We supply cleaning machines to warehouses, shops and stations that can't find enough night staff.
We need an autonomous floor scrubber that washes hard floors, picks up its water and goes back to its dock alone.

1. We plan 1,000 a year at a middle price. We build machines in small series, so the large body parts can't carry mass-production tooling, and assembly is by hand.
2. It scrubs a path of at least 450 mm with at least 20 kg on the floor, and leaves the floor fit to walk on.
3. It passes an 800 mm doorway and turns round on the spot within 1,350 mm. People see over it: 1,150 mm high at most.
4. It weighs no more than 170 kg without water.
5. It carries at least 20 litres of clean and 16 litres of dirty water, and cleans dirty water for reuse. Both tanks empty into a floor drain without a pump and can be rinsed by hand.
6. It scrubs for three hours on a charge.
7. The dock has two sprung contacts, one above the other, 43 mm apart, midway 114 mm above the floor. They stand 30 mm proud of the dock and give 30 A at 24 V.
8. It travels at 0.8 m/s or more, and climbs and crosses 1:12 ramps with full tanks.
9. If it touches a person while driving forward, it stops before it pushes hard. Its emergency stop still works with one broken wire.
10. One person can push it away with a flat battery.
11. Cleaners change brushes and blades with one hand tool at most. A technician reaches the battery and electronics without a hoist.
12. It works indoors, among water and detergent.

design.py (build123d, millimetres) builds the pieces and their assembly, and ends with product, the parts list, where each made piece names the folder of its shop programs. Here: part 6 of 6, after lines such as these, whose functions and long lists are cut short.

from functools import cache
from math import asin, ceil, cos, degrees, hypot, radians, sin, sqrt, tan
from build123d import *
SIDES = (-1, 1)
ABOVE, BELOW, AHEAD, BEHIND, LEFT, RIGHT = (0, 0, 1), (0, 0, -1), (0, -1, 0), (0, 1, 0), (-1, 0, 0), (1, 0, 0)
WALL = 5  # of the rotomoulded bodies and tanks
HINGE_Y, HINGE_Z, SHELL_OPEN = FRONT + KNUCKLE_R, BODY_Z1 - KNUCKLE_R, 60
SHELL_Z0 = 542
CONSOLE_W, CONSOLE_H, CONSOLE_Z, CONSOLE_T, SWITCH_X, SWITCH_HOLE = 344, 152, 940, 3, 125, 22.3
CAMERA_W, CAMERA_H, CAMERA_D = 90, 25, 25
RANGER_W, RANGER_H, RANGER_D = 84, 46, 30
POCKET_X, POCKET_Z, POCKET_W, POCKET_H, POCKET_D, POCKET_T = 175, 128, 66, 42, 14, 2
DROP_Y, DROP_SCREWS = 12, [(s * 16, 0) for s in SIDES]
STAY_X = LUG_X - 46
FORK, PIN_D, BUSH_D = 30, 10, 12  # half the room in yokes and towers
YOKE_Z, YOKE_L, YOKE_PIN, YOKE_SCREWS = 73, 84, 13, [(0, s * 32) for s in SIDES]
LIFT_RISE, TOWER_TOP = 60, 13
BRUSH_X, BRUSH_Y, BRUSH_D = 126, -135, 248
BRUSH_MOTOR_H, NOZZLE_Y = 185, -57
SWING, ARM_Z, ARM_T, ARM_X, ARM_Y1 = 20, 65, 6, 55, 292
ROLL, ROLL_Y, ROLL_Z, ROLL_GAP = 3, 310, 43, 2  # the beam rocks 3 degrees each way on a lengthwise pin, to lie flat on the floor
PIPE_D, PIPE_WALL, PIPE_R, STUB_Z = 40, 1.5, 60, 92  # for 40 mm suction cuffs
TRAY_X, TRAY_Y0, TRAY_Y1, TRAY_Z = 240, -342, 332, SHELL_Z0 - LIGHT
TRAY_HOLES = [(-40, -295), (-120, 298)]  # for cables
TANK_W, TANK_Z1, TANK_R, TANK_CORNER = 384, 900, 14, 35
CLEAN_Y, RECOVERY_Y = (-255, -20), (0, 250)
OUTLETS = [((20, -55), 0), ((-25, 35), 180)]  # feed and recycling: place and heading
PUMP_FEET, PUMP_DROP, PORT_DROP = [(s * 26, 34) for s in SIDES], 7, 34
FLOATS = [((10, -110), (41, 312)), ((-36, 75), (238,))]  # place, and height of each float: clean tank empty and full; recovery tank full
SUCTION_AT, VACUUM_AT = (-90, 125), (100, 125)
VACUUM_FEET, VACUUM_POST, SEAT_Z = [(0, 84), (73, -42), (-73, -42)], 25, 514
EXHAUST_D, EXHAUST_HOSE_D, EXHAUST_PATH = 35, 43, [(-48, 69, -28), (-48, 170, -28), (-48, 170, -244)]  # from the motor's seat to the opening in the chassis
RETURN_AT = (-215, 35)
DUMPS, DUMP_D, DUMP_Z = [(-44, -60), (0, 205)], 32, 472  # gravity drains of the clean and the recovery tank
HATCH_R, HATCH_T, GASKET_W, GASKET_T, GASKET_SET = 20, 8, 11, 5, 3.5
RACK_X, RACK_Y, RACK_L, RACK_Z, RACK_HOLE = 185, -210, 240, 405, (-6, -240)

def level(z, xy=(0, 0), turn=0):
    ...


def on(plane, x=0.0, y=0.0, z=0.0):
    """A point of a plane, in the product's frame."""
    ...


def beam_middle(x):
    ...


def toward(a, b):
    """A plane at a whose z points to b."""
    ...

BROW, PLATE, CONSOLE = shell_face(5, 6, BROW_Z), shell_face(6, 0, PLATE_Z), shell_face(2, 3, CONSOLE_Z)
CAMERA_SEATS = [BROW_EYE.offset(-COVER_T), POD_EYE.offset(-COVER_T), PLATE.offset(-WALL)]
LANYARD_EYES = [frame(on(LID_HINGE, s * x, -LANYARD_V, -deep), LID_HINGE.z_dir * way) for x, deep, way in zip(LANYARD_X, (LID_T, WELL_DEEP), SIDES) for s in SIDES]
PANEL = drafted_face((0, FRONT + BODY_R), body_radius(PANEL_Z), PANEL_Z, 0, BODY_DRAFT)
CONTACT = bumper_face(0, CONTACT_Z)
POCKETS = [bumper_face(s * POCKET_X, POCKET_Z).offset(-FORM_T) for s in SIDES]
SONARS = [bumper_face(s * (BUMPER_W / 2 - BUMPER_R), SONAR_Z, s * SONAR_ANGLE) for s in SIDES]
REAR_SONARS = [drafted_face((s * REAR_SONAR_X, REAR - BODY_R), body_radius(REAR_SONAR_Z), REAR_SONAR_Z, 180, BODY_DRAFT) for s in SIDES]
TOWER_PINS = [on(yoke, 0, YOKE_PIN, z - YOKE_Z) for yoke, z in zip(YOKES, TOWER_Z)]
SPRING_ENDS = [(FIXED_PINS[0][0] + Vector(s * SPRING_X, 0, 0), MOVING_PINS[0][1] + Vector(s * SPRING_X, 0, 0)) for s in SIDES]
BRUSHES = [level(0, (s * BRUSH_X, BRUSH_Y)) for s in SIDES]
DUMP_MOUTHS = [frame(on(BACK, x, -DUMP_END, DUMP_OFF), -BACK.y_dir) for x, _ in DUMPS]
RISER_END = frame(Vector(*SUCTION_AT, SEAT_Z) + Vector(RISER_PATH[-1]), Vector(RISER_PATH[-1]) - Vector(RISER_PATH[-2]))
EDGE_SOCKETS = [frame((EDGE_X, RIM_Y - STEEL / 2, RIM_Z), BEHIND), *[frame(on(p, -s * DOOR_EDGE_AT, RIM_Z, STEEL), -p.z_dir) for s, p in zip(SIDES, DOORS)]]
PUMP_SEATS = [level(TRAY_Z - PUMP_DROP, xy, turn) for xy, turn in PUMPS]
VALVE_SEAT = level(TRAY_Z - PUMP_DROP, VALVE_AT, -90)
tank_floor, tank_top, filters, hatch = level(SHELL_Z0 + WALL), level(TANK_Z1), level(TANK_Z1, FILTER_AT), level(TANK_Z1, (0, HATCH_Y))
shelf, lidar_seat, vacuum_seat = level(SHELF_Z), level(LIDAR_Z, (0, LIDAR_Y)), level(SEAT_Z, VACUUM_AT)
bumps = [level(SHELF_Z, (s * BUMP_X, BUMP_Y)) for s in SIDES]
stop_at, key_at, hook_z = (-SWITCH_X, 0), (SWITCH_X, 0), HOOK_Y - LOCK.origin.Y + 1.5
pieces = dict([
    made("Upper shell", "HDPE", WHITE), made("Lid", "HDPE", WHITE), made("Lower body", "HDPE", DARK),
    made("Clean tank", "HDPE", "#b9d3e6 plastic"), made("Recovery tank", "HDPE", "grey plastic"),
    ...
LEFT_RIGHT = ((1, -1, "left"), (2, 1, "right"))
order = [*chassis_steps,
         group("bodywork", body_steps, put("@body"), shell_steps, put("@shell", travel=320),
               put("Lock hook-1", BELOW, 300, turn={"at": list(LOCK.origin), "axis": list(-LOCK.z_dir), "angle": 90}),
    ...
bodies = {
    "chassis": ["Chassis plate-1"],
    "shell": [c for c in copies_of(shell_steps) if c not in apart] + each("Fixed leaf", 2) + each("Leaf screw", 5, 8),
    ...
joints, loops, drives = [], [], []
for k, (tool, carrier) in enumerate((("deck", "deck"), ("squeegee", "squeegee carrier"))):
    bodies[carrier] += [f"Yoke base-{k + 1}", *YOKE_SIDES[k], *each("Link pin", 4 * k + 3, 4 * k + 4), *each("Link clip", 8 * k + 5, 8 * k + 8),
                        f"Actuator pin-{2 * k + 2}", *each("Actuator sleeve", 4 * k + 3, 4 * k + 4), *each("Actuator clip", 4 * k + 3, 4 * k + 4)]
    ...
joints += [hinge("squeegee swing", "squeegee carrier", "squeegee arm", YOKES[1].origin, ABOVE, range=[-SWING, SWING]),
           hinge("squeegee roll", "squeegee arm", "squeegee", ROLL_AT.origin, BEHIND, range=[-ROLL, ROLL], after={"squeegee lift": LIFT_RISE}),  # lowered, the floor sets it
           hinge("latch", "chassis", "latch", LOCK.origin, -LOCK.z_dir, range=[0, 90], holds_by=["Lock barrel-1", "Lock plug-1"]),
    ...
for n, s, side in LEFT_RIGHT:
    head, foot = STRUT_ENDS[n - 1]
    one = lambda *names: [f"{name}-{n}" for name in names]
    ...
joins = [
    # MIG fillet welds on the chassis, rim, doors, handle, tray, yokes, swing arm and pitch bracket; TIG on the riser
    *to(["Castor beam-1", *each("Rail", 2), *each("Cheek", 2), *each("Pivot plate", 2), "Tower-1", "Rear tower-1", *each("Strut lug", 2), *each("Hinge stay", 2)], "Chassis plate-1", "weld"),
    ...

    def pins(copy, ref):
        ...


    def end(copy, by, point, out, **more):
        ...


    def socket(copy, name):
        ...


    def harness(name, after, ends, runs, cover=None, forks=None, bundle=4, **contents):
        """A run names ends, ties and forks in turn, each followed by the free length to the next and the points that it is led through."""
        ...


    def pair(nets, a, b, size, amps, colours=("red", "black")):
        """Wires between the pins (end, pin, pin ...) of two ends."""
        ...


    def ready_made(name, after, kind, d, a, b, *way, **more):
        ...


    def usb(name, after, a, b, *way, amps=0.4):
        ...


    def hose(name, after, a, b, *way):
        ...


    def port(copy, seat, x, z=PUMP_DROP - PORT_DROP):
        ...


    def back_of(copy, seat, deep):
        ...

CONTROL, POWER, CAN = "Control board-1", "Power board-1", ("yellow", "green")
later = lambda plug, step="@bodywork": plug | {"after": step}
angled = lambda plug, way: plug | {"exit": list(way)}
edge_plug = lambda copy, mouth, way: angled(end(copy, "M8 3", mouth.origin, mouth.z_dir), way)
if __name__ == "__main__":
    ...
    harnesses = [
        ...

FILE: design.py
        harness("Deck", "Rack screw-1",
                {"pcb": pins(POWER, "J4"), "ram": end("Actuator-1", "lead", TOWER_PINS[0] + Vector(0, -59, -33), AHEAD),
                 **{side: end(f"Brush motor-{n}", "lead", on(BRUSHES[n - 1], z=YOKE_Z + BRUSH_MOTOR_H), ABOVE) for n, _, side in LEFT_RIGHT}},
                [["pcb", 165, (20, -218, 452), (*RACK_HOLE, RACK_Z), (-6, -255, 388), "deck", 23, "y", 160, (-3, -312, 362), (0, -270, 342), "ram"],
                 *[["y", 135 + 5 * s, (s * 45, -322, 384), f"{side} brush", 225, (s * 112, -160, 350), side] for _, s, side in LEFT_RIGHT]],
                forks={"y": ((-6, -302, 390), (0, -1, -0.3))}, bundle=8,
                wires=pair(("BRUSH_L+", "BRUSH_L"), ("pcb", 1, 4), ("left", 1, 2), "AWG16 silicone", 6.3) + pair(("BRUSH_R+", "BRUSH_R"), ("pcb", 6, 3), ("right", 2, 1), "AWG16 silicone", 6.3)
                + pair(("DECK_A", "DECK_B"), ("pcb", 2, 5), ("ram", 1, 2), "AWG20 silicone", 2, ("brown", "blue"))),
        harness("Squeegee lift", "Rack screw-1", {"a": pins(POWER, "J6"), "b": end("Rear actuator-1", "lead", TOWER_PINS[1] + Vector(21, 32, -33), RIGHT)},
                [["a", 185, (26, -70, 440), "lift", 238, (32, 140, 404), (54, 225, 385), "b"]], "sleeve", bundle=5,
                wires=pair(("SQUEEGEE_A", "SQUEEGEE_B"), ("a", 1, 2), ("b", 1, 2), "AWG20 silicone", 2, ("brown", "blue"))),
        harness("Front", "Rack screw-1",
                {"pcb": pins(CONTROL, "J4"), **{f"{name}{n}": plug for n, s, _ in LEFT_RIGHT for name, plug in (
                    ("bump", end(f"Bump switch-{n}", "JST GH 2", on(bumps[n - 1], 0, 8, 8), BEHIND, row=list(RIGHT))),
                    ("drop", end(f"Drop sensor-{n}", "JST GH 3", on(POCKETS[n - 1], 0, DROP_Y, -POCKET_D), -CONTACT.z_dir, row=list(RIGHT))),
                    ("sonar", end(f"Sonar-{n}", "JST ZH 3", on(SONARS[n - 1], z=-12), -SONARS[n - 1].z_dir, row=list(SONARS[n - 1].x_dir))),
                    ("door", later(edge_plug(f"Door safety edge-{n}", EDGE_SOCKETS[n], AHEAD), f"@door {n}")),
                    ("lamp", pins(f"Lamp board-{n}", "J1")))}, "edge": edge_plug("Safety edge-1", EDGE_SOCKETS[0], ABOVE)},
                [["pcb", 168, (-45, -208, 458), (-32, -255, 428), "front", 165, (-10, -352, 385), "y"], ["foot", 65, "edge shelf", 105, "edge"],
                 *[run for (n, s, side), (drop, foot) in zip(LEFT_RIGHT, ((165, ["foot", 72]), (232, [(92, -312, 140)]))) for run in (
                    ["y", 75, f"{side} floor", 34, f"up{n}", drop, (s * 88, -328, 275), (s * 78, -316, 215), *foot, f"{side} shelf", 43, f"low{n}", 106, (s * 215, -368, 116), f"sonar{n}"],
                    [f"low{n}", 160, (s * 255, -328, 124), f"{side} hanger", 100, f"door{n}"],
                    [f"low{n}", 85, f"drop{n}"], [f"low{n}", 115, (s * 165, -345, 135), (s * 125, -326, 128), f"bump{n}"], [f"up{n}", 135, (s * STAY_X, -326, 250), f"{side} lamp", 200, (s * 235, -338, 310), f"lamp{n}"])]], "tape",
                forks={"y": ((0, -350, 290), BELOW), "foot": ((-84, -314, 155), BELOW), **{f"up{n}": ((s * 72, -349, 253), (s, 0.1, 0.6)) for n, s, _ in LEFT_RIGHT},
                       **{f"low{n}": ((s * 176, -323, 118), (s, -0.45, 0.2)) for n, s, _ in LEFT_RIGHT}}, bundle=8,
                wires=[wire for (n, _, _), k, tag in zip(LEFT_RIGHT, (0, 10), "LR") for wire in (
                    *pair((f"BUMP_{tag}", "GND"), ("pcb", k + 1, k + 2), (f"bump{n}", 1, 2), "AWG26", 0.01, ("white", "black")),
                    *pair(("+5V", "GND", f"DROP_{tag}"), ("pcb", k + 3, k + 4, k + 5), (f"drop{n}", 1, 2, 3), "AWG26", 0.04, ("red", "black", "yellow")),
                    *pair(("+5V", "GND", f"SONAR_{tag}"), ("pcb", k + 6, k + 7, k + 8), (f"sonar{n}", 1, 2, 3), "AWG26", 0.02, ("red", "black", "green")),
                    *pair(("+24V", f"LAMP_{tag}>LAMP"), ("pcb", k + 9, k + 10), (f"lamp{n}", 1, 2), "AWG24", 0.04, ("orange", "blue")))],
                cables=[{"kind": "2x0.14 cable", "d": 3.5, "from": "pcb", "to": name, "cores": [[f"EDGE_{tag}", str(pin), "1", "brown", 0.01], ["GND", str(pin + 1), "3", "blue", 0.01]]}
                        for name, tag, pin in (("edge", "F", 21), ("door1", "L", 23), ("door2", "R", 25))]),
        harness("Rear", "Rack screw-1",
                {"pcb": pins(CONTROL, "J7"), **{side: later(end(f"Sonar-{n + 2}", "JST ZH 3", on(p, z=-12), -p.z_dir, row=list(p.x_dir))) for (n, _, side), p in zip(LEFT_RIGHT, REAR_SONARS)}},
                [["pcb", 110, (-153, -85, 440), "rear 0", 245, (-185, 15, 385), (-228, 30, 265), "rear 1", 150, "rear 2", 61, "y", 75, "left rear", 90, "left"],
                 ["y", 138, "rear 3", 147, "rear 4", 130, "right rear", 90, "right"]], "tape", forks={"y": ((-205, 260, 243), (1, 0.3, 0))},
                wires=[wire for k, side in ((1, "left"), (4, "right")) for wire in
                       pair(("+5V", "GND", f"REAR_{side[0].upper()}"), ("pcb", k, k + 1, k + 2), (side, 1, 2, 3), "AWG26", 0.02, ("red", "black", "green"))]),
        ready_made("Lidar cable", "Rack screw-1", "Cat6 cable", 5, end("Lidar-1", "lead", on(lidar_seat, -25, 16, 12), LEFT), socket("Computer-1", "lidar"),
                   325, (-62, -318, 185), (-70, -312, 232), (-80, -365, 370), (-80, -372, 405), amps=0.1),
        usb("Ranger cable", "Rack screw-1", angled(socket("Computer-1", "ranger"), AHEAD), back_of("Ranger-1", PANEL, WALL + RANGER_D), 145, (-35, -285, 465), amps=0.8),
        usb("Hub cable", "Vacuum screw-1", socket("USB hub-1", "up"), later(angled(socket("Computer-1", "hub"), LEFT)),
            140, "hub", 295, (*TRAY_HOLES[0], TRAY_Z), (-70, -308, 512), "usb tray", 215, (-235, -312, 490), "usb rack", 90, amps=0.01),
        usb("Low camera cable", "Plate screw-1", later(socket("USB hub-1", "low"), "Tray screw-1"), back_of("Camera-3", CAMERA_SEATS[2], CAMERA_D + 2), 300, (-40, -285, 700), (-5, -295, 600)),
        usb("Brow camera cable", "Pump screw-1", socket("USB hub-1", "brow"), later(back_of("Camera-1", CAMERA_SEATS[0], CAMERA_D + 2), "Tray screw-1"),
            175, (-18, -265, 735), "brow", 195, (18, -285, 865), (6, -345, 888)),
        usb("Pod camera cable", "Pump screw-1", socket("USB hub-1", "pod"), later(back_of("Camera-2", CAMERA_SEATS[1], CAMERA_D + 2), "Tray screw-1"),
            235, (-155, -268, 735), (-196, -222, 715), "pod", 220, (-235, -95, 878)),
        usb("Screen cable", "Pump screw-1", socket("USB hub-1", "screen"), back_of("Screen-1", CONSOLE, 26 - CONSOLE_T),
            330, (-125, -272, 700), (-192, -245, 660), "screen 1", 330, "screen 2", 270, (-180, 262, 735), "screen 3", 230, (25, 270, 790), amps=0.8),
        harness("Tray power", "Vacuum screw-1",
                {"vac": later(pins(POWER, "J3")), "aux": later(pins(POWER, "J5")), "fan": end("Vacuum motor-1", "lead", on(vacuum_seat, 0, -44, -80), AHEAD),
                 "valve": end("Water valve-1", "lead", on(VALVE_SEAT, 0, -46, -23), LEFT),
                 **{f"pump{n}": end(f"Pump-{n}", "lead", on(seat, -19, 76, PUMP_DROP - PORT_DROP), -seat.x_dir) for n, seat in enumerate(PUMP_SEATS, 1)}},
                [["vac", 90, (182, -165, 462), "y", 120, (199, -200, 360), "power rack", 325, (235, -300, 430), (225, -280, 500), "power tray", 130, "power 1", 31, "y1", 158, "power 2", 23, "y2"],
                 ["aux", 75, (182, -182, 452), "y"],
                 ["y1", 100, "valve"], ["y1", 70, "power 4", 165, (-50, -110, 505), "pump2"], ["y2", 55, "pump1"], ["y2", 140, (70, 45, 460), "fan"]], "braid",
                forks={"y": ((204, -176, 425), BELOW), "y1": ((63, -165, 527), BEHIND), "y2": ((52, 12, 526), BEHIND)}, bundle=9,
                wires=pair(("VACUUM+", "VACUUM"), ("vac", 2, 1), ("fan", 1, 2), "AWG14 silicone", 12.5)
                + [wire for n, (net, name, colour) in enumerate((("FEED", "pump1", "blue"), ("RECYCLE", "pump2", "green"), ("VALVE", "valve", "white")), 1)
                   for wire in pair(("PUMP+", net), ("aux", n + 3, n), (name, 1, 2), "AWG22 silicone", 0.8, ("red", colour))]),
        harness("Shell signals", "Pump screw-1",
                {"pcb": later(pins(CONTROL, "J5")), "usb": socket("USB hub-1", "supply"),
                 **{name: end(f"{name.title()} float-1", "lead", on(tank_floor, *xy, -18), BELOW) for name, (xy, _) in zip(("low", "full"), FLOATS)},
                 **{name: end(copy, "ferrule", on(CONSOLE, *xy, CONSOLE_T - 47), -CONSOLE.z_dir, row=list(RIGHT), pitch=7)
                    for name, copy, xy in (("stop", "Stop button contacts-1", stop_at), ("lock", "Key switch contacts-1", key_at))}},
                [["pcb", 175, (-182, -163, 445), (-200, -195, 368), "signal rack", 310, (-235, -290, 430), (-225, -272, 500), "signal tray", 36, "y0", 110, "signal 1", 41, "y1", 160, (-78, -60, 529), "signal 2", 34, "y2",
                  125, "signal 3", 285, (-95, 250, 518), (*TRAY_HOLES[1], TRAY_Z), "signal 4", 91, "console", 75, "y3", 150, "key", 190, (112, 275, 840), "lock"],
                 ["y0", 255, (-65, -283, 512), (TRAY_HOLES[0][0], TRAY_HOLES[0][1] + 4, TRAY_Z), "hub supply", 150, "usb"],
                 ["y1", 100, (-15, -115, 506), "low"], ["y2", 80, (-48, 72, 504), "full"], ["y3", 150, (-122, 280, 835), "stop"]], "braid",
                forks={"y0": ((-115, -269, 530), RIGHT), "y1": ((-61, -140, 529), BEHIND), "y2": ((-60, 42, 529), BEHIND), "y3": ((-118, 257, 790), ABOVE)}, bundle=6,
                wires=pair(("KEY", "+24V"), ("pcb", 1, 2), ("lock", 1, 2), "AWG22 silicone", 2, ("red", "orange"))
                + pair(("+24V", "ENABLE", "RUN", "GND"), ("pcb", 3, 4, 5, 6), ("stop", 1, 3, 2, 4), "AWG24 silicone", 0.17, ("orange", "violet", "yellow", "black"))
                + pair(("LOW", "GND", "HIGH"), ("pcb", 7, 8, 9), ("low", 1, 2, 3), "AWG26 silicone", 0.01, ("white", "black", "grey"))
                + pair(("FULL", "GND"), ("pcb", 10, 11), ("full", 1, 2), "AWG26 silicone", 0.01, ("white", "black"))
                + pair(("+24V", "GND"), ("pcb", 12, 13), ("usb", 1, 2), "AWG22 silicone", 0.5, ("orange", "black"))),
        *[hose(f"{name} suction hose", "Pump screw-1", port(f"Elbow-{n}", level(TRAY_Z, *outlet), 20, -PORT_DROP), port(f"Pump-{n}", seat, -36), length)
          for n, (name, outlet, seat, length) in enumerate(zip(("Feed", "Recycling"), OUTLETS, PUMP_SEATS, (39, 34)), 1)],
        hose("Valve hose", "Pump screw-1", port("Pump-1", PUMP_SEATS[0], 36), port("Water valve-1", VALVE_SEAT, -18), 103),
        hose("Brush hose", "Pump screw-1", port("Water valve-1", VALVE_SEAT, 18), later(end("Nozzle tee-1", "fitting", on(BRUSHES[1], 0, NOZZLE_Y, YOKE_Z + 38), ABOVE)),
             205, (195, -280, 508), "hose tray", 280, (60, -338, 505), (35, -350, 450), (55, -340, 398), "hose rack", 365, (162, -295, 345), (135, -205, 232)),
        hose("Cross hose", "Brush motor screw-1", *[port(copy, level(YOKE_Z, (s * BRUSH_X, BRUSH_Y + NOZZLE_Y)), -22 * s, 20) for s, copy in zip(SIDES, ("Nozzle elbow-1", "Nozzle tee-1"))], 209),
        hose("Return hose", "Tray screw-1", port("Pump-2", PUMP_SEATS[1], 36), port("Filter head-1", filters, -58, GASKET_SET + 17),
             355, (*RETURN_AT, TRAY_Z), (-215, 0, 650), "return", 205, (-212, -122, 880))]

    suction_hose = [{"d": PIPE_D + 4, "finish": "dark grey plastic", "through": [  # a stretch hose, in one bow between its two cuffs
        ["chassis", list(RISER_END.origin), list(RISER_END.z_dir)],
        ["chassis", [-53, 344, 290], [0.4, 0.5, -0.77]], ["squeegee", [*beam_middle(0), STUB_Z], list(BELOW)]]}]
    lanyards = [{"d": 2, "finish": "stainless steel", "through": [["lid", list(on(a, 5 * s, 0, 1.5)), [s, 0, 0]], ["shell", list(on(b, -5 * s, 0, 1.5)), [s, 0, 0]]]}
                for s, a, b in zip(SIDES, LANYARD_EYES, LANYARD_EYES[2:])]  # 170 between eyes; their slack hangs under the shut lid

    product = {
        "name": "Autonomous floor scrubber",
        "yearly": 1000,
        "pieces": pieces,
        "bodies": bodies,
        "joins": joins,
        "joints": joints,
        "loops": loops,
        "drives": drives,
        "tools": [{"on": "Tank tray-1", "at": [0, (CLEAN_Y[0] + RECOVERY_Y[1]) / 2, (SHELL_Z0 + TANK_Z1) / 2], "payload_kg": 42}],  # both tanks full
        "stops": [*[{"joint": "squeegee swing", "at": s * SWING, "between": ["Swing arm-1", "Stop screw-1"]} for s in SIDES],
                  *[{"joint": "squeegee roll", "at": s * ROLL, "between": ["Beam holder-1", "Roll stop screw-1"]} for s in SIDES],
                  {"joint": "shell", "at": 0, "between": ["Upper shell-1", "Shell rest-2"]},
                  {"joint": "shell", "at": SHELL_OPEN, "between": ["Gas spring tube-1", "Gas spring rod-1"]},
                  {"joint": "lid", "at": 0, "between": ["Lid-1", "Lid rest-1"]},
                  {"joint": "lid", "at": 90, "between": ["Lid-1", "Fixed leaf-1"]}],  # the lanyards come taut just before, and take the hand's force
        "springs": [{"copy": f"Deck spring-{n}", "from": ["chassis", list(on(toward(a, b), z=-PIN_D / 2))], "to": ["deck", list(on(toward(b, a), z=-PIN_D / 2))]}
                    for n, (a, b) in enumerate(SPRING_ENDS, 1)],  # with the deck's weight they press the brushes down with 25 kg
        "rolls": {"along": list(AHEAD), "wheels": [[f"{side} {joint}", f"{copy}-{n}"] for n, _, side in LEFT_RIGHT
                                                  for joint, copy in (("wheel", "Tyre"), ("castor wheel", "Castor wheel"))]},
        "cables": suction_hose + lanyards,
        "harnesses": harnesses,
        "order": order,
        "carries": [{"on": ["Clean tank-1"], "newtons": 235}, {"on": ["Recovery tank-1"], "newtons": 177}],
        "spec": {"size": [700, 860, 1030], "grams": 150000, "volts": 24, "watts": 480, "run_hours": 3,
                 "flows": [{"of": "air", "in": [*SUCTION_AT, SEAT_Z - 30], "out": list(on(vacuum_seat.offset(5), *EXHAUST_PATH[-1])), "bore": 20},
                           *[{"of": "water", "bar": 0.04, "in": [*xy, SHELL_Z0], "out": list(on(mouth, z=-35)), "bore": 18} for xy, mouth in zip(DUMPS, DUMP_MOUTHS)]]},
        "show": [{"move": {"roll": 600, "left brush": 1440, "right brush": 1440, "squeegee swing": 15}, "seconds": 2, "steady": True},
                 {"move": {"deck lift": LIFT_RISE, "squeegee lift": LIFT_RISE, "squeegee swing": 0}, "seconds": 1},
                 {"move": {"lid": 80, "squeegee roll": ROLL}, "seconds": 0.8}, {"move": {"lid": 0, "squeegee roll": 0, "latch": 90}, "seconds": 0.7},
                 {"move": {"shell": SHELL_OPEN}, "seconds": 1.2}, {"move": {"shell": 0, "deck lift": 0, "squeegee lift": 0}, "seconds": 1}],
    }
